**Kick-off: infrared remote control toy robot**

A Nordic toy importer wants a humanoid robot with a handset and suction darts for its chain stores' Christmas range. It reviews its range every year and repairs returns at its own bench. We plan for 100,000 sets a year.

**Play**
- It drives forwards and backwards and turns on the spot. Its legs swing as if it walks.
- It drives at 0.1 m/s or more on hard floors and short carpet.
- On command, the right arm rises from hanging through at least 70° and fires darts one at a time, at least four per loading. The set holds eight darts.
- The eyes light up and it speaks. The child can pose the left arm.
- The handset gives at least 16 commands, works at 6 m and takes AA cells.

**Size and supply**
- It stands 330 mm tall, within 5 mm, to match the importer's other figures, and at most 300 mm wide with its arms down.
- The set weighs at most 1.25 kg without packaging.
- A removable 4.8 V rechargeable pack gives 30 minutes of driving. It charges on the importer's USB lead, which has a two-pole JST SM connector.

**Rough use**
- Children will push it along while it is switched off, leaning on it with 50 N.
- With the body held, a foot takes 50 N at toe or heel.
- A forced arm gives way below 5 N at its end, unharmed.

**Rules**
- EN 71-1 and EN IEC 62115, including drop and noise tests.
- Darts are at least 57 mm long and carry less than 0.08 J.
- Battery covers need a tool, and their screws stay with them.
- Pack, board and motors can be replaced with hand tools.

We have our own toolroom, presses, printing and assembly lines. Around us are the usual toy trade suppliers: electronics, wire goods, rubber, die casting, textiles, turned parts, packaging and decoration.

## Design

**1. What the floor and the child ask**

I take 0.9 kg for the robot and 0.15 kg for handset and darts. Three loads size the mechanics:
- **Leaning and pushing.** 50 N plus 9 N of weight puts 29 N on each foot.
- **A foot forced with the body held.** 50 N acts at toe or heel, about 65 mm from the ankle.
- **A forced arm.** The muzzle lies 117 mm from the shoulder axis.

**2. Walking without balancing**

A true walker must bring its weight over one foot. With the legs 78 mm apart, that takes 0.9 × 9.81 × 0.039 = 0.34 N m at a hip, and several more drives and sensors. A fixed figure on a wheeled base is simple, but its legs don't move.

I put a motor and two driven wheels in each foot and leave the legs passive. Each leg hangs on a hip pivot, with a parallel link 20 mm behind it, so the sole stays level. The ankle lies plumb under the hip, 121 mm below. At 10° either way both feet therefore rise equally, and all eight wheels stay down. A rocker between the thighs makes the legs swing in opposition; without it, both could swing the same way and the body would sink forward. Pulsing the foot motors in turn gives the steps, and running them against each other turns the robot.

**3. A foot drive that holds still**

A size 130 motor turns freely at about 10,000 rpm on 4.8 V. Spur gears alone would let the feet roll away when the power is off. A one-start worm on a 15-tooth wheel gives most of the ratio and holds the foot:
- Ratio: 15 × 24/10 × 17/10 = 61.
- Speed: 10,000/61 = 163 rpm on 26 mm tyres, or 0.22 m/s. It is a third lower at rated torque, 0.15 m/s.
- Pull: 0.02 N m / 0.013 m = 1.5 N per foot. Both give 3 N, against 1.3 N if carpet resists with 15% of the weight.

The worm also means that a pushed robot skids. With the load over the ankle, the drive axle carries 47% of the foot's 29 N. At a grip of 0.8 that makes 13.6 × 0.8 × 0.013 = 0.14 N m, or 28 N on a tooth. The last mesh is therefore module 0.6 and 4 mm wide, against module 0.5 before it. The skid takes 2 × 13.6 × 0.8 = 22 N, though, and at the shoulders, 260 mm up, 59 × 43/260 = 9.8 N already tips the robot over its front wheels, with the child leaning on it. Before release, each foot needs a clutch that slips before the robot tips. Carpet at 15% adds 59 × 0.15 = 8.9 N to the 3 N that the clutches must pass on for driving, 11.9 N in all. For that the front axle must lie more than 11.9 × 260/59 = 52 mm ahead of the ankle, not 43, so the feet also need a longer wheelbase. Pushed backwards, the robot tips at 59 × 38/260 = 8.6 N, so the heel axle must lie more than 52 mm behind the ankle too. Still to be worked out are the clutch's form and slipping torque, and a longer foot that takes it and the moved gearbox. The model has neither the clutches nor the longer wheelbase yet.

**4. Hips that take a twisted foot**

50 N up at the toe pulls the link with 50 × 65/20 = 163 N and presses 213 N through the leg. The hip trunnion is 8 mm across with a 4 mm core. With the load at the leg's middle, 16 mm from the root, it sees 213 × 16/47 = 72 MPa. ABS yields at about 45 MPa, so the hip block is nylon with 30% glass. Its two halves are the same piece, turned round. When moist, this nylon breaks at about 110 MPa, but the trunnion's root is eased by only 0.35 mm, which raises the stress, and the longer foot will add load. A larger root radius has to be worked out.

The link is a 9 by 8 mm channel, estimated to buckle near 600 N. At the knee, tubular spigots 6 mm across carry the load from shin to thigh, so the screws only hold the shells shut.

**5. An arm that lifts, but yields**

The right arm, about 130 g at 75 mm, needs 0.10 N m when level; full darts add 0.01. The foot's motor and gears, with two more reductions and a 40-tooth output gear, give 576:1 and 0.17 N m at rated load. The worm holds the arm without current.

That same worm would let a forced arm strip its gears, so a spring-loaded dog clutch sits on the shoulder hub. I estimate that it slips at 0.26 N m when greased, and at 0.41 N m if friction rises to 0.25. At the muzzle that is 2.2 to 3.5 N, plus 0.9 N for the arm's own weight if it is forced up from level. A cam on the hub works two limit switches. Its long lobe keeps a switch pressed beyond the range, so the controller knows the way back.

The left shoulder has a star wheel and a bow spring that clicks on at about 0.1 N m, or 0.8 N at the fist. Rubber rings give both elbows friction.

**6. Five darts, one small motor**

One actuator per dart would crowd a forearm whose core is 44 mm across. Instead each dart compresses its own spring and is caught by a latch in its notch. One gear motor turns a cam that lifts the latches in turn, 72° apart. A star on the cam works a switch that tells the board when to brake.

The bores lie on a 21 mm circle, 12.3 mm apart, so the 11 mm cups clear by 1.3 mm. Six bores on that circle would lie 10.5 mm apart and the cups would collide. The spring has 0.5 mm wire and 16 active coils, a rate of 0.33 N/mm. From 2 mm of preload to the full 13 mm of travel it stores ½ × 0.33 × (15² − 2²) = 0.036 J.

**7. Power, leads and handset**

Four AA nickel-metal hydride cells of 700 mAh at 0.9 A last 47 minutes. Two stalled feet draw the full 2 A of the resettable fuse, which carries less when warm, so each run must be timed out before it trips. The pack sits behind a screwed cover in the back, and its connector comes out with it.

- A pair of wires runs down each leg through a trough in the hip block. Three run through the hollow shoulder hub and five up the neck.
- Pack, power switch, motors and signals use different connector families, so those groups can't be swapped.
- The infrared receiver looks through the smoked polycarbonate visor.
- The handset has twenty keys in one silicone mat, with carbon pills over the board's contacts.

**8. Making it**

- **Shells:** ABS, injection moulded in colour, with 1.8 mm walls and about 1° of draft. Torso, head and arms split front and back; legs split left and right, with the screw wells on the inner side.
- **Colour areas:** separate ABS bands and inserts, cemented, so they need no paint.
- **Gears and sliding pieces:** acetal and nylon; the worm mesh and the first spur mesh pair the two. Each gear's teeth lie in one mould half.
- **Foot gearboxes:** acetal, since the axle runs straight in the case.
- **Tyres and dart cups:** TPE, the cups moulded over polypropylene shafts.
- **Axles:** cold-heading steel wire, knurled for wheels and gear.
- **Coil springs:** steel wire.
- **Bought:** motors, pack, charging lead, speaker, switches, connectors, LEDs, pins, clip, nuts and screws. One size, 2.6 × 8, closes every screwed shell.

**9. Putting it together**

1. Press on the worms, fill the foot gearboxes and press on the wheels.
2. Close foot, thigh and shin in that order, with the link inside.
3. Load the barrel with switch, motor, cam, latches and springs.
4. Stack the clutch on its hub and build the shoulder gearbox round it.
5. Close the arms and the head.
6. Close the hip block round the rocker, slide on the legs, and fit the hip screws and snap covers.
7. Lay board, arms, head and legs in the open back, plug in the leads, and close chest and pelvis.
8. Fit the pack and its cover, then build the handset.

For repair, the hip covers are prised off and the shells unscrewed. Leads through hub and thigh must lose their plug housings before they can be drawn out, and a foot motor comes out only once a wheel is pulled off its axle.

**10. Check against the brief**

| Target | Verdict |
|---|---|
| Height 330 ± 5 mm | Met: 329 |
| Width up to 300 mm | Met: about 265, over launcher and left shoulder dome |
| Set up to 1.25 kg | Met by estimate: 1.05; to be weighed |
| 0.1 m/s | Met on hard floor: 0.15 at rated load; carpet to be tested |
| Turning, walking look | Provided; to be tested |
| Arm lift 70° | Met: 80° |
| Four darts per loading, eight in the set | Met: five, and eight |
| Eyes, speech, posable left arm | Met: two LEDs, a speaker with a voice chip, and a shoulder with 18° steps |
| 16 commands, AA cells | Met: 20 keys, two AA |
| Range 6 m | To be tested through the visor |
| 4.8 V pack, USB lead, 30 min | Met: 47 min by calculation |
| Pushed with 50 N | Not met: 9.8 N at the shoulders tips it forwards and 8.6 N backwards, and a skid puts 28 N on the last teeth; to be tested with clutches and a longer wheelbase, on hard floor and carpet |
| 50 N at toe or heel | Not shown: 72 MPa in the trunnion against about 110, without the notch at its root; larger radius to be worked out, whole leg to be tested |
| Arm yields below 5 N | 4.6 at worst by estimate, with the elbow fully bent and the muzzle 113 mm from the shoulder; to be tested with a softer clutch spring |
| Darts 57 mm, below 0.08 J | Met: 60.4 mm, 0.036 J stored |
| Covers and captive screws | Met: M3 screws, whose threads can't slip back through the covers' 2.6 mm holes |
| EN 71-1 and EN IEC 62115, with drop and noise | Open: to be tested on the whole set, also for small parts and the heat of stalled motors |
| Replaceable pack, board, motors | Pack and board met; every motor needs its leads resoldered, and a foot motor also a pressed wheel pulled, to be tested at the bench; if that fails, the motors need plugs and the wheel a removable fastening |

A weak spot that I accept: turns are timed, not measured, so they vary with floor and charge. The arm's slipping torque depends on its grease, and 4.6 N is too near 5 to leave it so. This stays open: lifting needs only 0.11 N m, so the clutch should get a softer spring.

design.py (build123d, millimetres) builds the pieces and their assembly, and ends with product, the parts list, where each made piece names the folder of its shop programs. Part 1 of 4:

FILE: design.py
"""Hi-Tech Defender: an infrared toy robot with wheeled feet and a dart launcher, its handset and its darts.

A half shell is drawn on its parting plane: x and y lie in that plane, and z is the pull of its mould.
An outline is a list of corners (x, y) or (x, y, radius). Left and right are the robot's own; its left is +x.
"""

import math
from functools import cache, partial

from build123d import *


# Mouldings and screws
WALL = 1.8
DRAFT, BOSS_DRAFT, SHUT_DRAFT = 1, 0.75, 3  # the last for edges beside which the mould's halves shut on each other
COVE, ROOT = WALL / 2, WALL / 3  # inside radii between two walls, and at the root of a rib or boss
UNDER = 2  # a skin begins this far behind its parting plane
SCREW_D, SCREW_L, SCREW_HEAD, SCREW_FLANGE = 2.6, 8, 4.9, 10
PILOT, HARD_PILOT, PILOT_DEEP, CLEAR = 2.1, 2.25, 20, 2.8  # the wider pilot is for glass-filled nylon
SHORT_SCREW, SHORT_PILOT = (2, 6, 3.8), 1.6  # diameter, length, head
POST, WELL, BOSS, FLOOR, SPIGOT = 5.2, 5.4, 7.6, 2, 1  # a post's tip enters the boss of the other half
PEG, PEG_HOLE = 3.6, 3.8
TRIM, CEMENT = 1.2, 0.15  # thickness of bands and inserts, and the gap under them

# Axes: (y, z) of each in the legs, (x, height from the shoulder) of the elbow, and the pose
LEG_X = 39
HIP, KNEE, ANKLE_CAP = (4, 164), (2, 111), (17, 40)
ANKLE = (HIP[0], 43)  # plumb under the hip, so that all eight wheels stay on the floor in a stride
LINK_BACK, PIVOT_PLAY = 20, 0.2  # the link's pivots lie this far behind hip and ankle
STRIDE = 10  # degrees each way
SHOULDER_Z, ARM_POSE, ARM_LIFT = 260, {"Left": 12, "Right": 18}, 80
ELBOW, SPLAY, ELBOW_POSE = (103, -52), 4, {"Left": 26, "Right": 17}

# Foot. Rows are (height, front, back, half width, fullness)
SOLE_Z, WELT_Z = 4, 22  # sole and toe cap are parts of the two halves
FOOT_BASE = [(0, -61, 70, 30.5, 0.74), (26, -61, 70, 30.5, 0.74)]
FOOT_UPPER = [(15, -60, 69, 29.5, 0.72), (22, -60, 68.5, 29, 0.72), (28, -57.5, 66, 26, 0.7), (34, -46.5, 60, 21, 0.66), (40, -24, 50, 16, 0.62), (46, -8, 45, 13.5, 0.62), (52, -1, 43, 13, 0.66)]
FOOT_TOP = 49.5
FOOT_SCREWS = [(-56.4, 15.5, 1), (60, 24, 1), (ANKLE[0] + LINK_BACK, ANKLE[1], -1)]  # (x, y, height of the joint)
TOE_BUTTON, TOE_BUTTON_WAY = (-51.5, 27.2, 15), (-0.54, 0.5, 0.68)  # it leans outward to leave the mould
LEAF_AT, LEAF_WAY, LEAF_ALONG = (-18, 33, 19), (-0.14, 0.76, 0.63), (0.5, -0.5, 0.7)
LEAF = [(-15.5, -3), (-12, 9), (4, 12, 30), (17.5, 3.5), (-2, -18, 16)]
AXLE, HEEL_AXLE = (-39, 13), (42, 11)
AXLE_D, AXLE_L, HEEL_AXLE_L, AXLE_BORE, AXLE_PRESS = 2.5, 32, 50, 2.7, 2.41
TYRE_D, TYRE_W, RIM_D, WHEEL_W, WHEEL_X, HEEL_WHEEL_X = 26, 4.6, 21, 5.5, 10, 16.5
ANKLE_PIN, TRUNNION, TRUNNION_DRAFT = 7, 8, 0.5

# Shin
SHIN = [(26, -20.5, 52, 26, 0.66), (55, -20.5, 51, 26, 0.66), (85, -18.5, 46, 25, 0.67), (116, -15, 37, 21.5, 0.68)]
SHIN_BOTTOM = [(-40, 15), (70, 15), (70, 62), (27, 34.5), (10, 34.6), (-40, 57)]
SHIN_TOP = [(-17, 106), (60, 111), (60, 130), (-17, 130)]
KNEE_BLOCK, KNEE_BLOCK_W = [(-10, 82), (-16, 82), (-24, 91, 1), (-26, 110, 1), (-23, 118, 1), (-10, 118)], 7
CUFF = [(20, -23, 57, 28.5, 0.6), (70, -23, 57, 28.5, 0.6)]
CUFF_TOP = [(-30, 20), (14, 20), (14, 44.5), (-30, 64.3)]
BAND = [(-30, 53), (10, 35.1), (10, 46), (-30, 64)]
ANKLE_CAP_D, ANKLE_PAD_D, ANKLE_PAD, ANKLE_SEAT = 26, 23, 28.8, 19.5
SHIN_SCREWS = [(-8, 98, 1), (-7, 57, 1), (43, 62, 1), (40, 88, 1)]
KNEE_PINS, KNEE_PIN_D, KNEE_PIN_L, KNEE_SEAT = [(y, z) for y in (4, 23) for z in (77, 95)], 6, 4, 9.4

# Thigh
THIGH = [(104, -16, 37, 21, 0.66), (126, -18.5, 38, 22.5, 0.66), (148, -20, 37.5, 22.3, 0.66), (170, -20.3, 34, 21.3, 0.66)]
THIGH_TOP = [(-30, 90), (50, 90), (50, 157), (-30, 168)]
THIGH_OUTSIDE = [(105, -5), (139, 32), (200, 32), (200, -5)]  # (height, half width)
THIGH_FLAT = 15.6
THIGH_INSIDE = [(105, -5), (130, 24), (132, 24), (139, THIGH_FLAT), (200, THIGH_FLAT), (200, -5)]
HIP_DOME = [(0, -5), (23, -5), (22.8, 6, 14), (17, 17), (17, 18), (16.5, 20.5, 1), (0, 20.5)]
HIP_DRUM = [*HIP_DOME[:2], (22.6, 17), (0, 17)]
SIDE_PLATE, PLATE_SEAT = (-5, 13, 144, 171), 22.6
HIP_ACCESS, HOOK_R, HOOK_L, HOOK_W, HOOK_T, BARB = 10.7, 5.1, 7.6, 4, 0.95, 0.65
KNEE_CORE, KNEE_SIDE = [(65, -12.5, 34.5, 14.5, 0.84), (136, -12.5, 34.5, 14.5, 0.84)], 14.7
KNEE_END = [(-30, 60), (50, 60), (50, 70), (-3, 70), (-3, 103), (-30, 103)]
KNEE_CAP_D = 20
THIGH_SCREWS = [(-11.5, 150, 1), (33, 141, 1), (13.5, 86, 1)]
LINK_W, LINK_H, LINK_BACKING, LINK_EYE = 9, 8, 1.7, 12.4  # a channel, whose back lies this far outside the leg's middle
LINK_HOOD = [(10, 146), (32.6, 146), (32.6, 176, 8.5), (10, 176)]  # it covers the link's upper eye

# Pelvis and hip block
PELVIS = [(136, -46, 46, 27, 0.66), (152, -46, 46, 34, 0.66), (176, -46, 46, 37, 0.66), (202, -46, 46, 38, 0.66)]
PELVIS_FRONT = [(0, 140), (16.5, 140, 6), (17.5, 163, 12), (44, 190, 3), (44, 195.5, 3), (41, 197.8), (0, 197.8)]
BELT = [(0, 177), (11, 177), (23, 191), (43, 192), (43, 195.2), (40.6, 197.3), (0, 197.3)]
PELVIS_SCREWS = [(-17, 189, -10), (17, 189, -10), (0, 162, -10)]
WAIST_Z, WAIST_W, WAIST_D = 198, 22, 18
BLOCK_Y, BLOCK_W, BLOCK_D, BLOCK_Z = HIP[0] + LINK_BACK / 2, 23, 22.5, (143, 183)
BLOCK_SCREW, TRUNNION_END = (15.5, 176), 41.2
ROCKER_Z, ROCKER_ARM, ROCKER_T, BALL, JOURNAL = 149, 24.6, 3.4, 4.8, 4.6
LEG_WIRE, WIRE_TROUGH = (10, 180), (9, 177)  # half width and floor of the trough
PELVIS_DEEPER = 4.5  # the back against the front
SKID_W, SKID_Z, SKID_END, SKID_DRAFT = 1.6, BLOCK_Z[1] - 0.1, BLOCK_D - 3, 0.5  # the pelvis stands on the hip block's top, whose flat ends so far from its middle

# Torso
CHEST_R, CHEST_FRONT, BACK_R, CHEST_BACK = 128.5, 63.5, 200, 34
SCOOP = (0, 260, 72)  # the neck's hollow: apex of its tangents, and its radius
CHEST = [(0, 248.6, 80), (53, 231), (65, 236), (66.5, 274, 20), (73.5, 287.5), (62.5, 299.5), (58.5, 293.5), (54, 296.5), SCOOP]
BELLY = [(194, -32, 32, 24, 0.6), (207, -42.5, 42.5, 34, 0.6), (220, -52, 52, 44, 0.62), (234, -58, 58, 51, 0.64), (246, -60.5, 60.5, 54.5, 0.66), (257, -61, 61, 55, 0.66)]
BACK_BELLY = 0.58  # depth of the back against the belly's
ARCHES = [(232.5, 125), (221.7, 115), (212.7, 85), (204.4, 68)]  # lower edges of rib, blue band, black band and step: height, radius
RIB_STEP = 2.8
SHOULDER_RING = [(0, 58), (24, 58), (23, 66), (18, 73, 1), (0, 73.6)]
CHEST_PLATE = [(0, 251.6, 110), (52.5, 235.5), (60.5, 238.5), (60.5, 282), (56, 286), (0, 254.5, 75)]
BUTTON, BUTTON_D = (51.5, 268), 17
SLOT_X, SLOT_PITCH, SLOT_Z, SLOT, CHEST_HOLE_Z = 7, 3.8, 255.8, (1.2, 5), 249.8
TORSO_SCREWS = [(side * x, z, level) for side in (-1, 1) for x, z, level in ((58.5, 283, -15), (58.5, 242, -23), (23, 208.8, 1))]
PLATE_SCREW = (29, 265, 51)
SPEAKER_Z, SPEAKER_SEAT, SPEAKER_D = 251, 48, 36
PACK_BOX, PACK_BACK = [(0, 199.5), (28.5, 199.5, 3), (50, 236, 6), (50, 267, 4), (43, 274, 4), (0, 274)], 50
BAY, BAY_FLOOR, PACK = (-28, 30.4, 215, 267), PACK_BACK - 17, (57.6, 50.5, 14.6)  # four AA cells, IEC R6
COVER_SCREW, COVER_TABS, COVER_SLIDE = (-34.5, 241), (224, 258), 2.5
CAPTIVE_SCREW, CAPTIVE_HOLE = (3, 8, 3, 2.2, 5.6), 2.6  # M3 x 8: thread, length, threaded end, shank, head; it is screwed through the cover once
NUT_FLATS, NUT_H, NUT_DEEP = 5.5, 2.4, 5.2  # ISO 4032 M3, and how far it lies under the cover's face
NUT_LUG, NUT_LUG_REACH, NUT_LUG_BORE = (4.8, 1, 1.6), (1, 4.4), 3.6  # width, height as staked and as moulded; its edges from the nut's axis; room for the screw's tip
SWITCH_AT, SWITCH_HOLES, SWITCH_POST = (0, 207), 19, 6
SOCKET, SOCKET_AT, LEAD_HOLE = (8, 24, 5.6), (-3, 239), (16, 217.5)
PLUG_WELL, PLUG_FLOOR = (-8, 20.5, 215.5, 263), BAY_FLOOR - 8  # the pack's connector and 90 mm of its lead lie under the pack, and come out with it
BOARD, BOARD_AT, BOARD_T, BOARD_HOLES = (58, 46), (3, 241, 17), 1.6, [(-25, -8), (25, 8)]
PLUGS = {"Left foot": (21, -18.5, "PH", 2), "Right foot": (-21, -18.5, "PH", 2), "Pack": (10.5, -18.5, "XH", 2), "Switch": (0, -18.5, "EH", 2),
         "Speaker": (-10.5, -18.5, "ZH", 2), "Shoulder": (-23.5, 18.5, "PH", 2), "Launcher": (-14, 18.5, "PH", 3), "Limits": (-3.5, 18.5, "ZH", 3),
         "Eyes": (6, 18.5, "ZH", 2), "Receiver": (16, 18.5, "ZH", 3)}  # x, y, series, poles: pack, switch, motors and signals don't fit each other's headers
JST = {"XH": (2.5, 5.75, 7, 9.8), "EH": (2.5, 3.8, 6, 8.1), "PH": (2, 4.5, 6, 8), "ZH": (1.5, 3.5, 4.5, 5.6)}  # pitch, the header's depth and height, and the height with its plug in
PLUG_PIECES = {("PH", 2): "Two-pole plug", ("PH", 3): "Three-pole plug", ("XH", 2): "Supply plug", ("EH", 2): "Switch plug",
               ("ZH", 2): "Two-pole signal plug", ("ZH", 3): "Three-pole signal plug"}
WIRE_LEVEL = 8  # the leads' bends are measured from this height over the board

# Collar and head
COLLAR = [(51, -59, 46), (51, 31, 34), (-51, 31, 34), (-51, -59, 46)]
COLLAR_WALL = 1.5
COLLAR_SIDE = [(268, -2), (282, 0), (293, 3.5), (300, 9), (305, 17)]  # (height, inset)
COLLAR_DISH = [(28, -46, 27), (28, 19, 9), (-28, 19, 9), (-28, -46, 27)]
COLLAR_TOP = [(-70, 269), (40, 269), (40, 304), (-14, 303, 40), (-70, 280.5)]  # (y, z)
COLLAR_FLOOR = [(-70, 276), (-12, 291), (40, 291), (40, 330), (-70, 330)]
HEAD = [(0, 293), (6.5, 293), (20.3, 301), (20, 314), (15.5, 321), (15.3, 326), (13.5, 329), (0, 329)]
FACE_SIDE = [(285, -5), (285, 30), (302, 31), (314, 27.5), (327.5, 22, 9), (329.5, 4), (330, -5)]  # (height, depth)
FACE_PLAN = [(0, 32), (13, 26), (22, 16.5), (22, -5), (0, -5)]
SKULL = 17
VISOR = [(0, 302.7), (7, 299.8), (15, 301.3), (17, 303.5), (14.5, 313), (11.5, 314.5), (0, 311.3)]
CHIN_NOTCH = [(0, 299), (-6, 292), (6, 292)]
EAR_Z, EAR_D, EAR_X = 314.5, 26.6, 21
NECK = [(0, 270), (10.5, 270), (10.5, 273.6), (8, 273.3), (8, 275.6), (11, 276), (11, 291.2), (13.5, 291.2), (13.5, 300), (0, 300)]
NECK_D, HEAD_SCREWS = 9, [(0, 321, 1), (0, 283, 1)]
EYE, EYE_SEAT = (9, 307), 17
RECEIVER_PITCH, RECEIVER_BEND = 2.54, (-5.6, 1.2)  # Minicast case: its leads leave the lower edge, and are bent back here

# Upper arm: x as on the left arm, y from the shoulder axis
ARM_X, ARM_PIVOT = 75.5, (91, 0)
ARM_BLOCK = [(80, 13), (101, 13), (118, -5, 3), (120, -19, 2), (116, -23), (86, -20), (80, -11)]
DOME_AT, DOME_LEAN = (95.5, 21.5), 42
DOME = [(0, -4), (43, -4), (42.8, 5, 3), (39, 7.5), (38, 9.3, 1), (27.5, 14.3), (27, 15), (20, 16.6), (19.5, 17.3), (0, 17.6)]
BRACKET, DOME_PINS = (-9, 19, -14, 11.5), (-3, 13)
ARM_SCREWS = [(*ARM_PIVOT, 15.5), (110, -14, 1), (102, -34, 1)]
KNUCKLE_R, KNUCKLE_W, ELBOW_PIN, ELBOW_RING_X = 10.5, 12.5, 8, 17.2
HUB_END, HUB_D, HUB_COLLAR, HUB_JOURNAL, HUB_HEX, HUB_BORE = 28.5, 8, 10, 12, 12, 3.6
KEYWAY_END, KEYWAY_W, KEYWAY_FLOOR = 47.4, 2.6, 3
STAR_R, STAR_TEETH, STAR_DEEP, STAR_W, BOW = 9, 20, 1, 7, (35, 1.6)
STAR_X = KEYWAY_END - STAR_W

# Left forearm from the elbow, and the fist from the cuff
FOREARM = [(0, -53.8), (17, -52.9, 3), (21.5, -38, 30), (24, -4, 60), (24, 30), (0, 30)]
FOREARM_TOP = [(-35, 5), (0, 14.5, 60), (35, 17), (35, 45), (-35, 45)]
FOREARM_SCREWS = [(-11, -32, 1), (11, -32, 1)]
FIST = [(-13, 0), (-17, -12), (-12, -16), (-11, -19), (-3, -22.5), (8, -22.5), (16, -15), (16, 0)]
HAND_PLATE = [(8, -14.5), (18, -14.5), (18, -1), (8, -1)]  # on the back of the hand
FIST_HOLE, FIST_D = [(-2, -7), (-2, -14), (5, -16), (4, -7)], 13
WRIST, WRIST_D, CUFF_Y = [(0, -5), (8, -5), (8, 2.4), (10.5, 2.4), (10.5, 6), (0, 6)], 9, -53.5

# Launcher: lengths from the muzzle
LAUNCHER_ELBOW = 66
LAUNCHER_CORE = [(0, 8.7), (19, 9), (22, 12), (22, 78), (19, 82), (0, 82.3)]
LAUNCHER_SIDES = [(0, 12), (23, 12), (27, 16), (27, 74), (24, 77), (0, 77)]
STRAP, STRAP_AT = [(27.3, 0), (27, 7), (25, 9.4), (20.2, 10), (11.3, 19.5), (10.8, 23.7), (8.5, 26.2)], (28.5, 32.5)
INSERTS = {"nose": (9.5, 6, 19.5, 26), "long": (9.5, 20, 51, 26), "rear": (16, 7.5, 72.5, 31)}  # width, length, middle, height
LAUNCHER_SCREWS = [(side * 21.3, s, 1) for side in (-1, 1) for s in (24.8, 54)]
BORES, BORE_R, BORE_D, SPRING_BORE, MUZZLE_D = 5, 10.5, 4.9, 5.9, 36  # the bores lie 12.3 apart, and the darts' cups are 11 across
FIRST_BORE, BARREL_TURN, MUZZLE_FLOOR = 18, 30, 5  # degrees from the motor's wide side, and of the whole barrel in its shells
LATCH_AT, LATCH_T, LATCH_W, LATCH_LIFT, LATCH_NOSE, LATCH_END = 14, 3.1, 7, 1.6, 4.25, 13.6
BLOCK_R, BLOCK_AT, BARREL_END, GEAR_MOTOR_AT, BARREL_R, BARREL_SCREW_R = 19.8, 17.4, 48, 23.6, 15.2, 12
PLUNGER_AT, PLUNGER_TRAVEL, PLUNGER_HEAD = 19, 13, 2.5
INDEX, INDEX_R, INDEX_AT, INDEX_PIN = (3, 4, 6), 5.5, 18.4, 2  # the index switch, where its face and its end lie, and its plunger from that end
INDEX_FREE, INDEX_TRAVEL, INDEX_STAR, INDEX_PAST = 2.3, 1.2, (4.1, 2.8), 24  # the star's tips and roots; parked, a tip lies so many degrees past the plunger
DART_D, DART_L, DART_NOTCH, DART_CUP, DART_SLEEVE = 4.4, 55, (13.5, 17.5, 2.7), 11, 6.4

# Gearing, all of it
MODULE, BACKLASH, PINION_SHIFT = 0.5, 0.07, 0.3
WORM_PITCH_D, WORM_L, WORM_AT, WORM_BORE = 5, 6.3, 2, 1.91
WORM_WHEEL, REDUCTION, FINAL, AXLE_TEETH, OUTPUT_TEETH = (15, 10), (24, 12), (24, 10), 17, 40  # teeth of wheel and pinion
LAST_MODULE, LAST_SHIFT, LAST_FACE = 0.6, 0.4, 4  # the last mesh of each train is coarser and wider
WHEEL_FACE, PINION_FACE, GEAR_STEP, FIRST_GEAR = 2.8, 3.6, 3.2, 3.3
PIN_D, PIN_L, PIN_BORE = 2, 16, 2.1
CASE = 9.5  # half the thickness of a gearbox
MOTOR_D, MOTOR_FLATS, MOTOR_L, MOTOR_BOSS, MOTOR_TAB, MOTOR_BACK = 20.1, 15.1, 25, 6.1, 6.6, 6  # size 130; its front lies MOTOR_BACK from the worm wheel
FOOT_MOTOR_Z, FOOT_CASE_PEGS = 18.3, (-18, -4)
FOOT_CASE = [(-47.6, 5.2, 7), (-31, 5.2), (-28, 6.2), (2.3, 6.2, 1), (2.3, 37, 4), (-10, 37, 4), (-33, 31.5, 6), (-47.6, 29, 8)]
FOOT_CASE_SCREWS = [(-29.7, 9.6, 1), (-7, 32.8, 1)]
SHOULDER_CASE_X, SHOULDER_WORM_WHEEL = -44, (-26.7, -14.5)
SHOULDER_CASE = [(-45.2, -10, 3), (-35, -21.5, 4), (-19, -26.5, 8), (14.9, -22, 7), (14.9, 18.5, 13), (-45.2, 18.5, 2)]
SHOULDER_CASE_SCREWS = [(-18, 13.5, 1), (10.5, -14.2, 1)]
SHOULDER_CASE_PEGS = (4, -8)  # heights of the torso's front and back pegs
DOG_TEETH, DOG_R, DOG_H, DOG_FLANK, DOG_PLATE = 6, (5.2, 7.4), 0.8, 25, 1.5
CLUTCH_SPRING, CLUTCH_FREE, SHIM, CLIP = (13, 1.2, 7.8), 15.8, (14, 0.5), (7, 14, 0.9)  # DIN 988 8 x 14 x 0.5, DIN 6799 7
OUTPUT_FACE = FIRST_GEAR - 3 * GEAR_STEP + WHEEL_FACE + 0.2  # the output gear's upper face, from the middle of its case
CLIP_AT = OUTPUT_FACE + DOG_PLATE + CLUTCH_SPRING[2] + SHIM[1]
CAM_R, CAM_LIFT, CAM_RAMP, LIMITS = 6.3, 1.75, (16.5, 7.5), (280, 164)  # a switch trips on the lobe's flank, so many degrees from its foot and its top, which presses it 1.45

# Handset
HANDSET = [(0, -31), (40, -31), (46, -43, 2), (75, -34, 2), (66, 16), (64, 26, 2), (51, 32), (40, 43, 2), (25, 43), (23, 39), (13, 39), (7, 49.5, 1), (0, 49.5)]
HANDSET_TOP, HANDSET_BOTTOM, HANDSET_FOOT, KEYPAD_MAT = 10.5, 20.5, 3, 0.8
PANEL = [(0, -27.5), (51, -27.5), (58.5, -18, 2), (50, 30, 3), (0, 30)]
KEY_FIELD = [(0, -25.3), (51, -25.3, 5), (51, 18, 3), (44, 26, 3), (0, 26)]
KEY_PAD, KEY_ROW, KEY_PITCH = (31, 8.5), -20.5, 17.3
PILL_D, PILL_T, KEY_TRAVEL = 3, 0.5, 0.9  # a pill bridges four fingers of its contact
LAMP, LAMP_D = (0, 23.8), 3
HANDSET_SCREWS = [(side * x, y, 1) for side in (-1, 1) for x, y in ((65, -28), (36, 36))]
HANDSET_BOARD = [(0, -28), (59.5, -28), (59.5, 20), (46, 29), (26, 35), (0, 35)]
HANDSET_BOARD_HOLES = [(-55.5, -12), (55.5, -12), (-22, 31), (22, 31)]
CELL_BAY, CELL_FLOOR, CELL_X, CELL_D, CELL_L = (-15, 15, -24.5, 32), 4, 7.4, 14.3, 50.3  # two AA cells, IEC R6
CELL_SCREW, CELL_TABS, EMITTER_Y = (-21.5, 4), (-10, 18), 43
CELL_PAD, EMITTER_PAD = (16, 25), 33  # solder pads under the board
HANDSET_AT, DARTS_AT, CHARGER_AT = (175, 20), (-200, 10), (-150, 105)  # unpacked, they lie on the floor beside the robot


# ---------------------------------------------------------------- outlines and bodies


def polar(r, angle, about=(0, 0)):
    return about[0] + r * math.cos(math.radians(angle)), about[1] + r * math.sin(math.radians(angle))


def both(half):
    """An outline that is symmetric about x = 0, from its right half."""
    right = [p for p in half if p[0] or len(p) > 2 or all(q[1] != p[1] for q in half if q is not p)]
    return [*right, *((-p[0], *p[1:]) for p in reversed(right) if p[0])]


def oblong(x0, x1, y0, y1, r=0):
    return [(x0, y0, r), (x1, y0, r), (x1, y1, r), (x0, y1, r)]


def around(at, wide, high, r=0):
    return oblong(at[0] - wide / 2, at[0] + wide / 2, at[1] - high / 2, at[1] + high / 2, r)


def outline(corners, inset=0, z=0, on_axis=False):
    """The closed wire through the corners, moved inward by inset. on_axis: a side along x = 0 stays there."""
    points, count = [Vector(c[0], c[1], z) for c in corners], len(corners)
    turn = math.copysign(1, sum(points[k - 1].cross(points[k]).Z for k in range(count)))
    ways = [(points[(k + 1) % count] - points[k]).normalized() for k in range(count)]
    moves = [0 if on_axis and corners[k][0] == corners[(k + 1) % count][0] == 0 else inset * turn for k in range(count)]
    ends = []
    for k, corner in enumerate(corners):
        a, b = ways[k - 1], ways[k]
        sine = a.cross(b).Z
        point = points[k] + (b * moves[k - 1] - a * moves[k]) / sine
        if len(corner) > 2 and corner[2]:
            r, half = max(corner[2] - inset * math.copysign(1, sine * turn), 0.3), math.radians(a.get_angle(b)) / 2
            ends.append((point - a * r * math.tan(half), point + (b - a).normalized() * r * (1 / math.cos(half) - 1), point + b * r * math.tan(half)))
        else:
            ends.append((point,))
    edges = []
    for k, end in enumerate(ends):
        if len(end) > 1:
            edges.append(Edge.make_three_point_arc(*end))
        edges.append(Edge.make_line(end[-1], ends[(k + 1) % count][0]))
    return Wire(edges)


def pad(corners, *levels):
    """A ruled loft through one outline at several (height, inset)."""
    return Solid.make_loft([outline(corners, inset, z) for z, inset in levels], ruled=True)


def prism(corners, top, inset=0, edge=0, base=-UNDER, draft=DRAFT, size_at=0):
    """A drafted extrusion with its top edge chamfered. The outline has its size at the height size_at."""
    lean = lambda z: inset + (z - size_at) * math.tan(math.radians(draft))
    top, edge = top - inset, max(edge - 0.6 * inset, 0.3) * bool(edge)
    return pad(corners, (base, lean(base)), *[(top - edge, lean(top - edge))] * bool(edge), (top, lean(top) + edge))


def rib(corners, base, top=80):
    """A rib that hangs from a shell down to base, where it has its size."""
    return prism(corners, top, base=base, draft=-BOSS_DRAFT, size_at=base)


def window(corners, base, top, draft=BOSS_DRAFT):
    return prism(corners, top, base=base, draft=draft, size_at=(base + top) / 2)


def notch(corners, top):
    """An opening in a shell's rim. Its edges lean, and the mould's halves shut beside them."""
    return prism(corners, top, draft=SHUT_DRAFT, size_at=top * (1 - DRAFT / SHUT_DRAFT))


def peg(at, d, start, end, draft=BOSS_DRAFT):
    """A round pin along z that is d across at start, and narrows toward end."""
    far = d - 2 * abs(end - start) * math.tan(math.radians(draft))
    plane = Plane((at[0], at[1], start), x_dir=(1, 0, 0), z_dir=(0, 0, end - start))
    return Solid.make_cone(d / 2, far / 2, abs(end - start), plane) if draft else Solid.make_cylinder(d / 2, abs(end - start), plane)


def turned(corners, at=(0, 0, 0), way=(0, 0, 1), inset=0):
    """An outline of (radius, length) revolved about the line through at along way."""
    way = Vector(way).normalized()
    out = Vector(1, 0, 0) if abs(way.Z) > 0.99 else (way * way.Z - Vector(0, 0, 1)).normalized()
    profile = Plane(at, x_dir=out, z_dir=out.cross(way)) * Face(outline(corners, inset, on_axis=True))
    return Solid.revolve(profile, 360, Axis(at, way))


def rod(at, way, d, start, end):
    return turned([(0, start), (d / 2, start), (d / 2, end), (0, end)], at, way)


def along_x(corners, inset=0, reach=150):
    """An outline of (y, z) drawn through along x."""
    return Solid.extrude(Plane.YZ.offset(-reach) * Face(outline(corners, inset)), (2 * reach, 0, 0))


def along_y(corners, inset=0, start=-400, end=400):
    """An outline of (x, z) drawn through along y."""
    return Solid.extrude(Plane.XZ.offset(-start) * Face(outline(corners, inset)), (0, end - start, 0))


def body(rows, inset=0):
    """A smooth half body along y through rows (y, x0, x1, height, fullness); fullness 0.55 is an ellipse."""
    wires, lean = [], math.tan(math.radians(1.5 * DRAFT))
    for k, (y, x0, x1, high, full) in enumerate(rows):
        before, after = rows[max(k - 1, 0)], rows[min(k + 1, len(rows) - 1)]
        steep = [math.hypot(1, (after[i] - before[i]) / (after[0] - before[0])) for i in (1, 2, 3)]
        x0, x1, high = x0 + inset * steep[0], x1 - inset * steep[1], high - inset * steep[2]
        mid, feet, edges = (x0 + x1) / 2, [], []
        for x, tilt in ((x0, lean * steep[0]), (x1, -lean * steep[1])):
            feet.append((x - tilt * UNDER, y, -UNDER))
            edges.append(Edge.make_bezier(feet[-1], (x + tilt * full * high, y, full * high), (mid + full * (x - mid), y, high), (mid, y, high)))
        wires.append(Wire([*edges, Edge.make_line(*feet)]))
    return Solid.make_loft(wires, ruled=len(rows) == 2)


def fused(*solids):
    with BuildPart() as union:
        add(list(solids))
    return union.part


def sharp_edges(solid, hollow=True):
    """The inside corners of a solid or, if not hollow, its outside corners; those of a skin's base are left out."""
    sides, found = {}, []
    for side in solid.faces():
        for edge in side.edges():
            sides.setdefault(edge, []).append(side)
    for edge, pair in sides.items():
        if len(pair) == 2 and edge.length > 0.001 and (at := edge.position_at(0.5)).Z > 0.1 - UNDER:
            a, b = (side.normal_at(at) for side in pair)
            if a.get_angle(b) > 40 and (a.cross(b).dot(edge.tangent_at(0.5)) < 0) == hollow:
                found.append(edge)
    return ShapeList(found)


def coved(skin, inset, radius=COVE):
    """A skin as it is or, where it is the room inside the wall, with its corners rounded."""
    return skin.fillet(radius, sharp_edges(skin, hollow=False)) if inset == WALL else skin


def housing(corners, top, inset, edge):
    """A box of a shell: its edges are chamfered outside, and round inside."""
    if inset == WALL:
        return coved(prism([corner[:2] for corner in corners], top, inset), inset, min(edge, WALL))
    return prism(corners, top, inset, edge)


def flipped(part):
    return part.mirror(Plane.XY)


def handed(part):
    return part.mirror(Plane.YZ)


# ---------------------------------------------------------------- what all half shells share


def boss(x, y, level):
    return peg((x, y), BOSS, level - SPIGOT, 80, -BOSS_DRAFT)


def well(x, y, level):
    """The screw's well, its hole through the floor, and the socket for the other half's post."""
    grown = (90 - level) * math.tan(math.radians(BOSS_DRAFT))
    return turned([(0, -SPIGOT - 0.5), (POST / 2 + 0.15, -SPIGOT - 0.5), (POST / 2 + 0.05, 0), (CLEAR / 2, 0), (CLEAR / 2, FLOOR), (WELL / 2, FLOOR), (WELL / 2 + grown, 90 - level), (0, 90 - level)], (x, y, level))


def post(x, y, level, pilot=PILOT):
    """A post with a pilot hole. Its tip lies level beyond the parting plane."""
    grown = (80 + level) * math.tan(math.radians(BOSS_DRAFT))
    return turned([(0, PILOT_DEEP), (pilot / 2 - 0.21, PILOT_DEEP), (pilot / 2, 0.3), (pilot / 2 + 0.25, 0), (POST / 2 - 0.2, 0), (POST / 2, 0.3), (POST / 2 + grown, 80 + level), (0, 80 + level)], (x, y, -level))


def web(at, toward, wide=4.6, base=0):
    """Ties a screw boss to the wall beside it; toward is the step from the boss into that wall."""
    (x, y), (u, v) = at[:2], toward
    return rib(around((x + u / 2, y + v / 2), abs(u) or wide, abs(v) or wide), base)


def tie(at, reach):
    """Ties a post to the wall that lies within reach of it along x, and leaves its pilot hole open."""
    return web(at, (reach, 0), 3.6, 0.3) - peg(at, POST - 1, -1, 90, 0)


def locator(at, face, across=True):
    """A blade that bears on another piece at the height face, with a peg that enters it."""
    return [rib(around(at, *((8, 1.2) if across else (1.2, 8))), face), peg(at, PEG, face - 1.4, 80, -BOSS_DRAFT)]


def socket(at, outside, bore, start):
    return peg(at, outside, start, 80, -BOSS_DRAFT) - peg(at, bore + 0.03, start - 1, 81)


def rooted(room, walls, where):
    """A shell's room less its inner walls, whose roots are rounded at the places that where accepts."""
    left = room.cut(*walls)
    is_root = lambda at: where(at) and any(wall.distance_to(at) < 0.001 for wall in walls)
    return left.fillet(ROOT, [edge for edge in sharp_edges(left, hollow=False) if is_root(edge @ 0.5)])


def shell(skin, raised=(), ribs=(), wells=(), posts=(), openings=(), recesses=(), walls=(), where=lambda at: True):
    """A half shell: its skin less the room inside, with inner walls, ribs, screw bosses and openings."""
    room = rooted(skin(WALL), walls, where) if walls else skin(WALL)
    inside = [*ribs, *(boss(*s) for s in wells), *(post(*s) for s in posts)]
    proud = [part.split(Plane.XY, Keep.BOTTOM) for part in inside if part.bounding_box().min.Z < -0.1]
    with BuildPart() as half:
        add([skin(0), *raised])
        split(bisect_by=Plane.XY)
        add(room.cut(*inside) if inside else room, mode=Mode.SUBTRACT)
        if proud:
            add(proud)
        for hollow in (*openings, *recesses, *(well(*s) for s in wells)):
            add(hollow, mode=Mode.SUBTRACT)
    return half.part


def overlay(skin, limit, thick=TRIM):
    """A thin plate that lies on a skin, inside a limit."""
    return (skin(-thick - CEMENT) & limit) - skin(-CEMENT)


# ---------------------------------------------------------------- feet: x is the robot's y, y its height


def foot_skin(inset):
    skin = fused(body(FOOT_BASE, inset) & prism(oblong(-70, 80, SOLE_Z, WELT_Z), 50, inset), body(FOOT_UPPER, inset))
    return skin.fillet(COVE, sharp_edges(skin, hollow=False).filter_by_position(Axis.Y, SOLE_Z, SOLE_Z + 2 * WALL)) if inset == WALL else skin


def foot_openings():
    return [prism(oblong(-30, 60, FOOT_TOP, 70), 30, draft=SHUT_DRAFT),
            notch(oblong(AXLE[0] - 12, AXLE[0] + 12, 0, 7.5), WHEEL_X + WHEEL_W + 1),
            notch(oblong(HEEL_AXLE[0] - 11, HEEL_AXLE[0] + 11, 0, 7.5), HEEL_WHEEL_X + WHEEL_W + 0.8),
            peg(ANKLE, ANKLE_PIN - 3, 6, ANKLE_SEAT + 1.4),  # cores the trunnion
            window(around(LEAF_AT, 4.5, 4.5, 1.5), 12, 26, SHUT_DRAFT)]


def toe_button():
    """A dished boss, with a low ridge that runs to its twin."""
    return turned([(0, -9), (16.2, -9), (4.4, 1.2), (3.5, 1.2), (2.5, 0.5), (0, 0.5)], TOE_BUTTON, TOE_BUTTON_WAY) & peg(TOE_BUTTON[:2], 18, -UNDER, 30)


@cache
def foot_half(inner):
    x, y, level = FOOT_SCREWS[2]
    trunnion = turned([(0, 2), (5.3, 2), (5, ANKLE_SEAT - 0.3), (ANKLE_PIN / 2, ANKLE_SEAT - 0.3), (ANKLE_PIN / 2 - 0.05, ANKLE_SEAT + 2.8), (ANKLE_PIN / 2 - 0.4, ANKLE_SEAT + 3.2), (0, ANKLE_SEAT + 3.2)], (*ANKLE, 0))
    ribs = [*(socket((at, FOOT_MOTOR_Z), 6.4, PEG_HOLE, CASE + 0.1) for at in FOOT_CASE_PEGS),
            socket(HEEL_AXLE, 5.4, AXLE_BORE, HEEL_WHEEL_X + WHEEL_W + 0.3),
            rib(around((x, y), LINK_EYE, 1.2), (LINK_H - LINK_BACKING if inner else LINK_BACKING) + 0.4) - peg((x, y), POST - 1, 0, 90, 0)]  # the link's shoulder
    wheel_arch = socket(HEEL_AXLE, 2 * HEEL_AXLE[1] + 6, 2 * HEEL_AXLE[1] + 3.6, 0)  # it keeps fingers out of the foot
    return shell(foot_skin, [toe_button(), trunnion], ribs, FOOT_SCREWS * inner, FOOT_SCREWS * (not inner), foot_openings(), walls=[wheel_arch])


def make_left_foot_outer():
    return foot_half(False)


def make_left_foot_inner():
    return flipped(foot_half(True))


def make_right_foot_outer():
    return flipped(foot_half(False))


def make_right_foot_inner():
    return foot_half(True)


def leaf_plane():
    way, along = Vector(LEAF_WAY).normalized(), Vector(LEAF_ALONG)
    return Plane(LEAF_AT, x_dir=along - way * along.dot(way), z_dir=way)


def leaf_skin(inset):
    return body(FOOT_UPPER).transform_shape(leaf_plane().forward_transform).translate((0, 0, -inset))


def leaf_limit():
    return prism(LEAF, 10, base=-8)


@cache
def make_toe_insert_a():
    with BuildPart() as leaf:
        add(overlay(leaf_skin, leaf_limit(), 1.1))
        add((peg((0, 0), 2.4, 6, -6) & leaf_skin(-0.5)) - leaf_skin(0.9))
    return leaf.part


def make_toe_insert_b():
    return handed(make_toe_insert_a())


def make_wheel():
    with BuildPart() as wheel:
        add(turned([(0, -0.3), (2.8, -0.3), (2.85, WHEEL_W - 1.5), (RIM_D / 2 - 1.4, WHEEL_W - 1.5), (RIM_D / 2 - 1.35, 0), (RIM_D / 2 - 0.3, 0), (RIM_D / 2, 0.4), (RIM_D / 2, TYRE_W),
                    (RIM_D / 2 + 1, TYRE_W), (RIM_D / 2 + 1, WHEEL_W), (0, WHEEL_W)]))  # the flange keeps the tyre on in a turn
        add(press_bore(AXLE_PRESS, -0.3, WHEEL_W), mode=Mode.SUBTRACT)
    return wheel.part


def make_heel_wheel():
    r = HEEL_AXLE[1]
    with BuildPart() as wheel:
        add(turned([(0, 0), (2.8, 0), (2.85, WHEEL_W - 1.5), (r - 1.7, WHEEL_W - 1.5), (r - 1.6, 0), (r - 0.5, 0), (r - 0.05, 0.6), (r, WHEEL_W - 0.6), (r - 0.5, WHEEL_W), (0, WHEEL_W)]))
        add(press_bore(AXLE_PRESS, 0, WHEEL_W), mode=Mode.SUBTRACT)
    return wheel.part


def make_tyre():
    with BuildPart() as tyre:
        Cylinder(TYRE_D / 2, TYRE_W, align=(Align.CENTER, Align.CENTER, Align.MIN))
        fillet(tyre.edges().filter_by(GeomType.CIRCLE), 1)
        Cylinder(RIM_D / 2 - 0.25, 3 * TYRE_W, mode=Mode.SUBTRACT)  # it is stretched over the rim
    return tyre.part


def knurled_axle(length):
    with BuildPart() as axle:  # knurled under wheels and gear
        Cylinder(AXLE_D / 2, length)
        chamfer(axle.edges().filter_by(GeomType.CIRCLE), 0.3)
    return axle.part


def make_axle():
    return knurled_axle(AXLE_L)


def make_heel_axle():
    return knurled_axle(HEEL_AXLE_L)


def press_bore(d, start, end):
    """A bore with a lead-in at each end."""
    return turned([(0, start), (d / 2 + 0.25, start), (d / 2, start + 0.3), (d / 2, end - 0.3), (d / 2 + 0.25, end), (0, end)])


# ---------------------------------------------------------------- shins


def shin_skin(inset):
    return fused(body(SHIN, inset), body(CUFF, inset) & prism(CUFF_TOP, 40, inset), prism(KNEE_BLOCK, KNEE_BLOCK_W, inset, 0.8), ankle_pad(inset))


def ankle_pad(inset):
    return turned([(0, 18), (ANKLE_PAD_D / 2 + 0.1, 18), (ANKLE_PAD_D / 2 - 0.1, ANKLE_PAD), (0, ANKLE_PAD)], (*ANKLE_CAP, 0), inset=inset)


def shin_openings():
    under_cap = peg(ANKLE_CAP, ANKLE_PAD_D + 0.4, ANKLE_PAD - 2.1, 45, -SHUT_DRAFT) & prism(oblong(0, 40, ANKLE_CAP[1] - 8.5, 60), 45, base=20, draft=-SHUT_DRAFT, size_at=ANKLE_PAD)
    return [notch(SHIN_BOTTOM, 30) - under_cap, notch(SHIN_TOP, 24), notch(oblong(-20.2, 0, 112, 125), 8), peg(ANKLE_CAP, PEG_HOLE, ANKLE_PAD - 5, 40, 0)]


def knee_spigot(at):
    """A tube that enters the thigh, braced by four ribs whose ends bear on it."""
    r = KNEE_PIN_D / 2
    tube = turned([(0, 0), (r - 0.4, 0), (r - 0.03, 0.4), (r, KNEE_PIN_L), (r + 0.2, 20), (0, 20)], (*at, KNEE_SIDE - KNEE_PIN_L))
    braces = [rib(around(at, *sides), KNEE_SIDE, 30) for sides in ((KNEE_SEAT, 1.2), (1.2, KNEE_SEAT))]
    return fused(tube, *braces) - peg(at, KNEE_PIN_D - 2.4, KNEE_SIDE - KNEE_PIN_L - 1, 40)


@cache
def shin_half(inner):
    ledge = rib([(x, y + drop) for (x, y), drop in zip((*SHIN_TOP[:2], *SHIN_TOP[1::-1]), (-1.5, -1.5, 1, 1))], KNEE_SIDE + 2.9)
    ribs = [ledge, socket(ANKLE, 10, ANKLE_PIN + PIVOT_PLAY, ANKLE_SEAT), *map(knee_spigot, KNEE_PINS), *[tie(SHIN_SCREWS[3], 6)] * (not inner)]
    return shell(shin_skin, (), ribs, SHIN_SCREWS * inner, SHIN_SCREWS * (not inner), shin_openings())


def make_left_shin_outer():
    return shin_half(False)


def make_left_shin_inner():
    return flipped(shin_half(True))


def make_right_shin_outer():
    return flipped(shin_half(False))


def make_right_shin_inner():
    return shin_half(True)


def band_limit():
    return prism(BAND, 40, base=0.05, draft=BOSS_DRAFT, size_at=15)


@cache
def make_ankle_band_a():
    r = ANKLE_CAP_D / 2
    with BuildPart() as band:
        add(overlay(partial(body, CUFF), band_limit()))
        add((peg(ANKLE_CAP, ANKLE_CAP_D, ANKLE_PAD + CEMENT, 26, -DRAFT) & band_limit()) - body(CUFF, -0.6))
        add(peg(ANKLE_CAP, ANKLE_PAD_D + 0.3, ANKLE_PAD + CEMENT, 20, -BOSS_DRAFT), mode=Mode.SUBTRACT)
        add(turned([(0, -1.6), (PEG / 2, -1.6), (PEG / 2, 0), (r, 0), (r - 0.2, 1.5), (r - 3.4, 2.8), (r - 4.6, 2.8), (r - 5.4, 1.9), (0, 2.2)], (*ANKLE_CAP, ANKLE_PAD + CEMENT)))
    return band.part


def make_ankle_band_b():
    return flipped(make_ankle_band_a())


# ---------------------------------------------------------------- thighs and their links


def thigh_skin(inset, inner=False):
    hood = prism(LINK_HOOD, THIGH_FLAT + 2.4, inset) if inner else prism(LINK_HOOD, 9, inset, 2)
    armour, hip = body(THIGH, inset) & prism(THIGH_TOP, 40, inset), turned(HIP_DRUM if inner else HIP_DOME, (*HIP, 0), inset=inset)
    side = along_x(THIGH_INSIDE if inner else THIGH_OUTSIDE, inset)
    if inset == WALL:
        return fused(coved(fused(hip, hood) & side, inset) if inner else fused(hip, hood), coved(armour & side, inset), body(KNEE_CORE, inset))
    return fused(fused(armour, hip, hood) & side, body(KNEE_CORE, inset))


def hip_bore(at=HIP):
    """It tapers as the hip block's trunnions do."""
    return peg(at, TRUNNION + PIVOT_PLAY, LEG_X - BLOCK_W, -3, TRUNNION_DRAFT)


def thigh_openings(inner=False):
    swing = LINK_BACK * math.sin(math.radians(STRIDE))
    slots = [window(around((HIP[0] + LINK_BACK - 0.15, HIP[1]), TRUNNION + 0.8, TRUNNION + 2 * swing + 0.05, TRUNNION / 2 + 0.1), 10, 20),  # its ends stop the leg
             window(around((HIP[0], ROCKER_Z), BALL + 0.25, BALL + 2, 1), 10, 20), peg(LEG_WIRE, 5.5, 8, 20)]
    access = [peg(HIP, HIP_ACCESS, 12, 25), peg((HIP[0], SIDE_PLATE[2] + 5), PEG_HOLE, 12, 25, 0)]
    return [notch(KNEE_END, 16), peg(KNEE, PEG_HOLE, 8, 18, 0), *(peg(at, KNEE_PIN_D + 0.24, 8, 18, TRUNNION_DRAFT) for at in KNEE_PINS), *(slots if inner else access)]


@cache
def thigh_half(inner):
    raised = [peg(KNEE, KNEE_CAP_D, 9, KNEE_SIDE), *(peg(at, KNEE_SEAT + 0.6, 12, KNEE_SIDE) for at in KNEE_PINS),
              *[prism(oblong(*SIDE_PLATE, 4), PLATE_SEAT, base=17, size_at=PLATE_SEAT)] * (not inner)]
    hub, keeper = peg(HIP, LINK_EYE, LEG_X - TRUNNION_END + 0.3, 80, -BOSS_DRAFT), rib(around((HIP[0] + LINK_BACK, HIP[1]), 1.2, 14), TRUNNION_END - LEG_X + 0.3)
    collars = [peg(at, KNEE_SEAT, KNEE_SIDE - KNEE_PIN_L, 20, -BOSS_DRAFT) for at in KNEE_PINS]
    ribs = [hub] if inner else [keeper, peg(HIP, HIP_ACCESS + 2.6, PLATE_SEAT - HOOK_L, 80, -BOSS_DRAFT), tie(THIGH_SCREWS[1], 6)]
    return shell(partial(thigh_skin, inner=inner), raised, [*ribs, *collars], THIGH_SCREWS * inner, THIGH_SCREWS * (not inner), thigh_openings(inner), [hip_bore()] * inner)


def make_left_thigh_outer():
    return thigh_half(False)


def make_left_thigh_inner():
    return flipped(thigh_half(True))


def make_right_thigh_outer():
    return flipped(thigh_half(False))


def make_right_thigh_inner():
    return thigh_half(True)


def make_hip_cover():
    _, _, low, high = SIDE_PLATE
    with BuildPart() as cover:  # it snaps over the hip's screw, and is prised off at about 35 N; the hip's axis at the origin
        add(prism(oblong(SIDE_PLATE[0] - HIP[0], SIDE_PLATE[1] - HIP[0], low - HIP[1], high - HIP[1], 4), WALL, base=0, edge=0.8))
        hooks = turned([(HOOK_R - HOOK_T - 0.1, 0), (HOOK_R, 0), (HOOK_R, -HOOK_L), (HOOK_R + BARB, -HOOK_L - 0.4), (HOOK_R, -HOOK_L - 2), (HOOK_R - HOOK_T, -HOOK_L - 2)])
        add([hooks & prism(around((0, 0), 20, HOOK_W), 1, base=-12, draft=-BOSS_DRAFT), peg((0, low + 5 - HIP[1]), PEG, 0, -2)])
    return cover.part


def make_knee_cap():
    r = KNEE_CAP_D / 2
    with BuildPart() as cap:
        add(turned([(0, -1.6), (PEG / 2, -1.6), (PEG / 2, 0), (r, 0), (r - 0.1, 0.9), (r - 2.5, 2.1), (r - 4, 2.1), (r - 4.5, 1.6), (0, 1.9)]))
    return cap.part


def make_leg_link():
    length, hub, top = math.dist(HIP, ANKLE), THIGH_FLAT - WALL - 0.3, LINK_H - LINK_BACKING
    with BuildPart() as link:
        add(prism(oblong(0, length, -LINK_W / 2, LINK_W / 2), top, base=-LINK_BACKING, size_at=-LINK_BACKING))
        add([peg((0, 0), LINK_EYE, -LINK_BACKING, hub), peg((length, 0), LINK_EYE, -LINK_BACKING, top)])
        channel = rib(oblong(LINK_EYE / 2, length - LINK_EYE / 2, 2.1 - LINK_W / 2, LINK_W / 2 - 2.1), 2 - LINK_BACKING, top + 1)
        add(channel.fillet(1, channel.edges() - channel.edges().group_by(Axis.Z)[-1]), mode=Mode.SUBTRACT)
        add([hip_bore((0, 0)), peg((length, 0), BOSS + PIVOT_PLAY - 0.05, -2, top + 1, -BOSS_DRAFT)], mode=Mode.SUBTRACT)
    return link.part


# ---------------------------------------------------------------- hip block, rocker and pelvis


def hip_block_skin(inset):
    low, high = BLOCK_Z
    corners = [(-BLOCK_D, low, 11), (BLOCK_D, low, 11), (BLOCK_D, high, 3), (-BLOCK_D, high, 3)]
    return coved(prism(corners, BLOCK_W, inset, 0.8 * (not inset), draft=BOSS_DRAFT), inset, ROOT)


def hip_block_openings():
    return [*(rod((side * LINK_BACK / 2, 0, 0), (0, 1, 0), JOURNAL + 0.25, BLOCK_Z[0] - 1, ROCKER_Z + 7) for side in (-1, 1)),
            rod((0, PELVIS_SCREWS[2][1], 0), (1, 0, 0), BOSS + 1.1, -30, 30),  # the pelvis's middle boss passes through
            notch(oblong(-WIRE_TROUGH[0], WIRE_TROUGH[0], WIRE_TROUGH[1], BLOCK_Z[1] + 1), BLOCK_W + 2),  # the legs' leads are laid in from above, plugs and all
            *(window(around((side * LINK_BACK / 2, ROCKER_Z), BALL + 6.6, BALL + 1.2, 1), 15, 25) for side in (-1, 1)),
            *(peg((side * LINK_BACK / 2, HIP[1]), 4.4, 8, TRUNNION_END - 9) for side in (-1, 1))]

def trunnion_pilots():
    return [peg((side * LINK_BACK / 2, HIP[1]), HARD_PILOT, TRUNNION_END + 1, TRUNNION_END - 9.5) for side in (-1, 1)]


def make_hip_block_half():
    x, y = BLOCK_SCREW
    r, tip = TRUNNION / 2, TRUNNION / 2 - (TRUNNION_END - BLOCK_W) * math.tan(math.radians(TRUNNION_DRAFT))
    pin = [(0, BLOCK_W - 1), (r + 0.35, BLOCK_W - 1), (r + 0.35, BLOCK_W), (r, BLOCK_W + 0.35), (tip, TRUNNION_END - 0.4), (tip - 0.35, TRUNNION_END), (0, TRUNNION_END)]
    places = [(side * LINK_BACK / 2, HIP[1]) for side in (-1, 1)]
    shelf = rib(oblong(-14.5, 14.5, ROCKER_Z + 4.2, ROCKER_Z + 5.6), 0)
    roots = [part for at in places for part in (peg(at, TRUNNION, 10, 30, -BOSS_DRAFT), rib(oblong(at[0] - 0.8, at[0] + 0.8, ROCKER_Z + 5, HIP[1]), 10))]  # they tie the trunnions to the shelf
    return shell(hip_block_skin, [turned(pin, (*at, 0)) for at in places], (), [(x, y, 1)], [(-x, y, 1, HARD_PILOT)], hip_block_openings(), trunnion_pilots(), [shelf, *roots])


def make_rocker():
    plate = both([(0, -7, 12), (12, -5), (ROCKER_ARM - 1, -1.5), (ROCKER_ARM - 1, 1.5), (12, 5), (0, 7, 12)])
    with BuildPart() as rocker:
        add(pad(plate, (-ROCKER_T / 2, 0.05), (0, 0), (ROCKER_T / 2, 0.05)))
        add(turned([(0, -6), (JOURNAL / 2 - 0.3, -6), (JOURNAL / 2, -5.7), (JOURNAL / 2 + 0.05, 0), (JOURNAL / 2, 5.7), (JOURNAL / 2 - 0.3, 6), (0, 6)]))
        add(pad(around((0, 0), 8, 1.2), (-4, 0.05), (0, 0), (3.9, 0.05)))  # its ends bear between floor and shelf
        with Locations((-ROCKER_ARM, 0), (ROCKER_ARM, 0)):
            Sphere(BALL / 2)
        with GridLocations(ROCKER_ARM, 0, 3, 1):
            Cylinder(0.75, 20, mode=Mode.SUBTRACT)  # cores the journal and the balls
    return rocker.part


def pelvis_skin(inset, deeper=0):
    rows = [(*row[:3], row[3] + deeper, row[4]) for row in PELVIS]
    return coved(body(rows, inset) & prism(both(PELVIS_FRONT), 60, inset), inset)


def pelvis_openings(front):
    way = 1 if front else -1
    thigh = [(0, BLOCK_W - 1.3), (HIP_DOME[1][0] + 0.8, BLOCK_W + 0.1), (HIP_DOME[1][0] + 0.8, 60), (0, 60)]
    return [notch(oblong(-WAIST_W - 0.15, WAIST_W + 0.15, WAIST_Z - 3, WAIST_Z + 3), WAIST_D + way * HIP[0] + 0.15),
            block_notch(way),
            *(notch(oblong(side * (BLOCK_W - 0.6), side * 60, 150, LINK_HOOD[2][1] + 4.6), LINK_HOOD[2][0] - HIP[0] + 1) for side in (-1, 1) if not front),
            *(turned(thigh, (0, HIP[1], 0), (side, 0, 0)) for side in (-1, 1))]


def block_notch(way):
    deep = BLOCK_D + way * (HIP[0] - BLOCK_Y) + 0.15
    return fused(*(prism(oblong(side * 8, side * (BLOCK_W + 1.9), BLOCK_Z[0] - 1, BLOCK_Z[1] - 1), deep, draft=SHUT_DRAFT) for side in (-1, 1)))


def make_pelvis_front():
    belt = body(PELVIS, -1.2) & prism(both(BELT), 60, base=3)
    return shell(pelvis_skin, [belt], (), (), PELVIS_SCREWS, pelvis_openings(True))


def pelvis_skids():
    """A rib under each upper boss. They carry the body on the hip block, and keep the arches off the thighs."""
    middle = BLOCK_Y - HIP[0]
    return [prism(oblong(x - SKID_W / 2, x + SKID_W / 2, SKID_Z, z - WELL / 2), 80, base=middle - SKID_END, draft=-SKID_DRAFT, size_at=middle + SKID_END) for x, z, _ in PELVIS_SCREWS[:2]]


def make_pelvis_back():
    return flipped(shell(partial(pelvis_skin, deeper=PELVIS_DEEPER), (), pelvis_skids(), PELVIS_SCREWS, (), pelvis_openings(False)))


# ---------------------------------------------------------------- torso: y is the height, z points out of chest or back


def barrel(inset, r=CHEST_R, depth=CHEST_FRONT):
    """The curved face of chest or back, which rolls over toward the shoulders."""
    drop = depth * 0.6
    return turned([(0, 215), (r, 215), (r, 278, 30), (r - drop, 305), (0, 305)], (0, 0, depth - r), (0, 1, 0), inset)


def belly(inset, deep=1):
    return body([(*row[:3], row[3] * deep, row[4]) for row in BELLY], inset)


def arch(k, lift=0):
    """Three corners of the lower edge of a belly band."""
    (z, r), x = ARCHES[k], 66
    slope = math.asin(min(x / r, 0.62)) * 0.98
    apex = z + lift + r * (1 / math.cos(slope) - 1)
    return [(-x, apex - x * math.tan(slope)), (0, apex, r), (x, apex - x * math.tan(slope))]


def cover_outline(bay, screw, slide=0):
    """A cover over a bay, with an ear for its screw; slide: the room that it needs to come off."""
    (x0, x1, y0, y1), (x, y) = bay, screw
    return [(x1, y0 - WALL), (x1, y1 + WALL), (x0 - WALL - slide, y1 + WALL, 1), (x0 - WALL - slide, y + 5), (x - 4 - slide, y + 5, 2), (x - 4 - slide, y - 5, 2), (x0 - WALL - slide, y - 5), (x0 - WALL - slide, y0 - WALL, 1)]


def bay_room(bay, screw, floor, top, inset):
    """A battery bay and the recess for its cover."""
    return [prism(oblong(*bay, 0.5), top + 5, -inset, base=floor - inset, draft=-BOSS_DRAFT, size_at=floor),
            prism(cover_outline(bay, screw, COVER_SLIDE), top + 5, -inset - 0.2, base=top - WALL - inset, draft=-DRAFT, size_at=top)]


def tab_windows(bay, tabs, floor, top):
    return [prism(oblong(bay[1] - 0.6, bay[1] + 3.4, y - 3.3, y + 3.3), top - WALL + 0.08, base=floor - 4, draft=SHUT_DRAFT, size_at=top - WALL) for y in tabs]


def cover_post(screw, top, staked):
    """It takes the cover's nut from inside, and joins the wall of the bay. Two lugs are moulded upright and heat-staked over the nut: they bear the driver's push."""
    (x, y), end, (wide, flat, upright), (near, far) = screw, top - NUT_DEEP - NUT_H, NUT_LUG, NUT_LUG_REACH
    nut = [polar(NUT_FLATS / math.sqrt(3) - 0.04, 30 + 60 * k, screw) for k in range(6)]
    mouth = peg(screw, NUT_LUG_BORE, 0, end, 0) if staked else prism(nut, end, draft=SHUT_DRAFT, size_at=end)
    lugs = [rib(oblong(x - wide / 2, x + wide / 2, y + side * near, y + side * far), end - (flat if staked else upright), end) - mouth for side in (-1, 1)]
    return fused(rib(oblong(x - COVER_SLIDE - 3.2, x + 5.6, y - 4.6, y + 4.6, 1.5), end, top) - prism(nut, top - NUT_DEEP, draft=0), *lugs)


def screw_slot(screw, top, grown=0):
    """Room for the thread of the undone screw, which slides with its cover."""
    x, y = screw
    return prism(oblong(x - COVER_SLIDE - 1.6, x + 1.6, y - 1.6, y + 1.6, 1.5), top + 1, -grown, base=top - NUT_DEEP, draft=-BOSS_DRAFT, size_at=top - NUT_DEEP)


def bay_cover(bay, screw, tabs):
    with BuildPart() as cover:  # its inner face on z = 0
        add(prism(cover_outline(bay, screw), WALL, base=0))
        add([prism(oblong(bay[1] - 1.5, bay[1] + 2.3, y - 3, y + 3), 0, base=-1.2, draft=-DRAFT) for y in tabs])
        add(peg(screw, CAPTIVE_HOLE, -1, 3, 0), mode=Mode.SUBTRACT)
        add([prism(around((bay[0] + 6 + 3 * k, screw[1]), 1.2, 14), WALL + 1, base=WALL - 0.4, draft=-10, size_at=WALL) for k in range(4)], mode=Mode.SUBTRACT)  # thumb grip
    return cover.part


def shoulder_rings(inset):
    return [turned(SHOULDER_RING, (0, SHOULDER_Z, 0), (side, 0, 0), inset) for side in (-1, 1)]


def torso_skin(inset, front=True):
    deep = 1 if front else BACK_BELLY
    with BuildPart() as skin:
        chest = barrel(inset) & prism(both(CHEST), 70, inset) if front else coved(barrel(inset, BACK_R, CHEST_BACK) & prism(both(CHEST), 70, inset), inset)
        add(chest)
        add(belly(inset, deep) & prism(oblong(-70, 70, WAIST_Z, 253), 70, inset))
        add(belly(inset - RIB_STEP, deep) & prism([*arch(0), (66, 254), (-66, 254)], 70, inset))
        add(shoulder_rings(inset))
        add(prism(oblong(-WAIST_W, WAIST_W, WAIST_Z - 4.5, WAIST_Z + 6), WAIST_D, inset))
        if not front:
            add(housing(both(PACK_BOX), PACK_BACK, inset, 2))
            add(bay_room(BAY, COVER_SCREW, BAY_FLOOR, PACK_BACK, inset), mode=Mode.SUBTRACT)
            add(prism(oblong(*PLUG_WELL, 0.5), BAY_FLOOR + 2, -inset, base=PLUG_FLOOR - inset, draft=-BOSS_DRAFT, size_at=PLUG_FLOOR), mode=Mode.SUBTRACT)
        if inset == 0 or (inset == WALL and not front):  # coves under the chest, at the pack box's root, and at the floors of bay and well
            corners = sharp_edges(skin.part, hollow=not inset).filter_by_position(Axis.X, -62, 62)
            fillet(corners.filter_by_position(Axis.Y, CHEST[1][1], 300) if front else corners.filter_by_position(Axis.Z, 0, PACK_BACK - 2 * WALL - 0.4), COVE)
    return coved(skin.part, inset) if front else skin.part
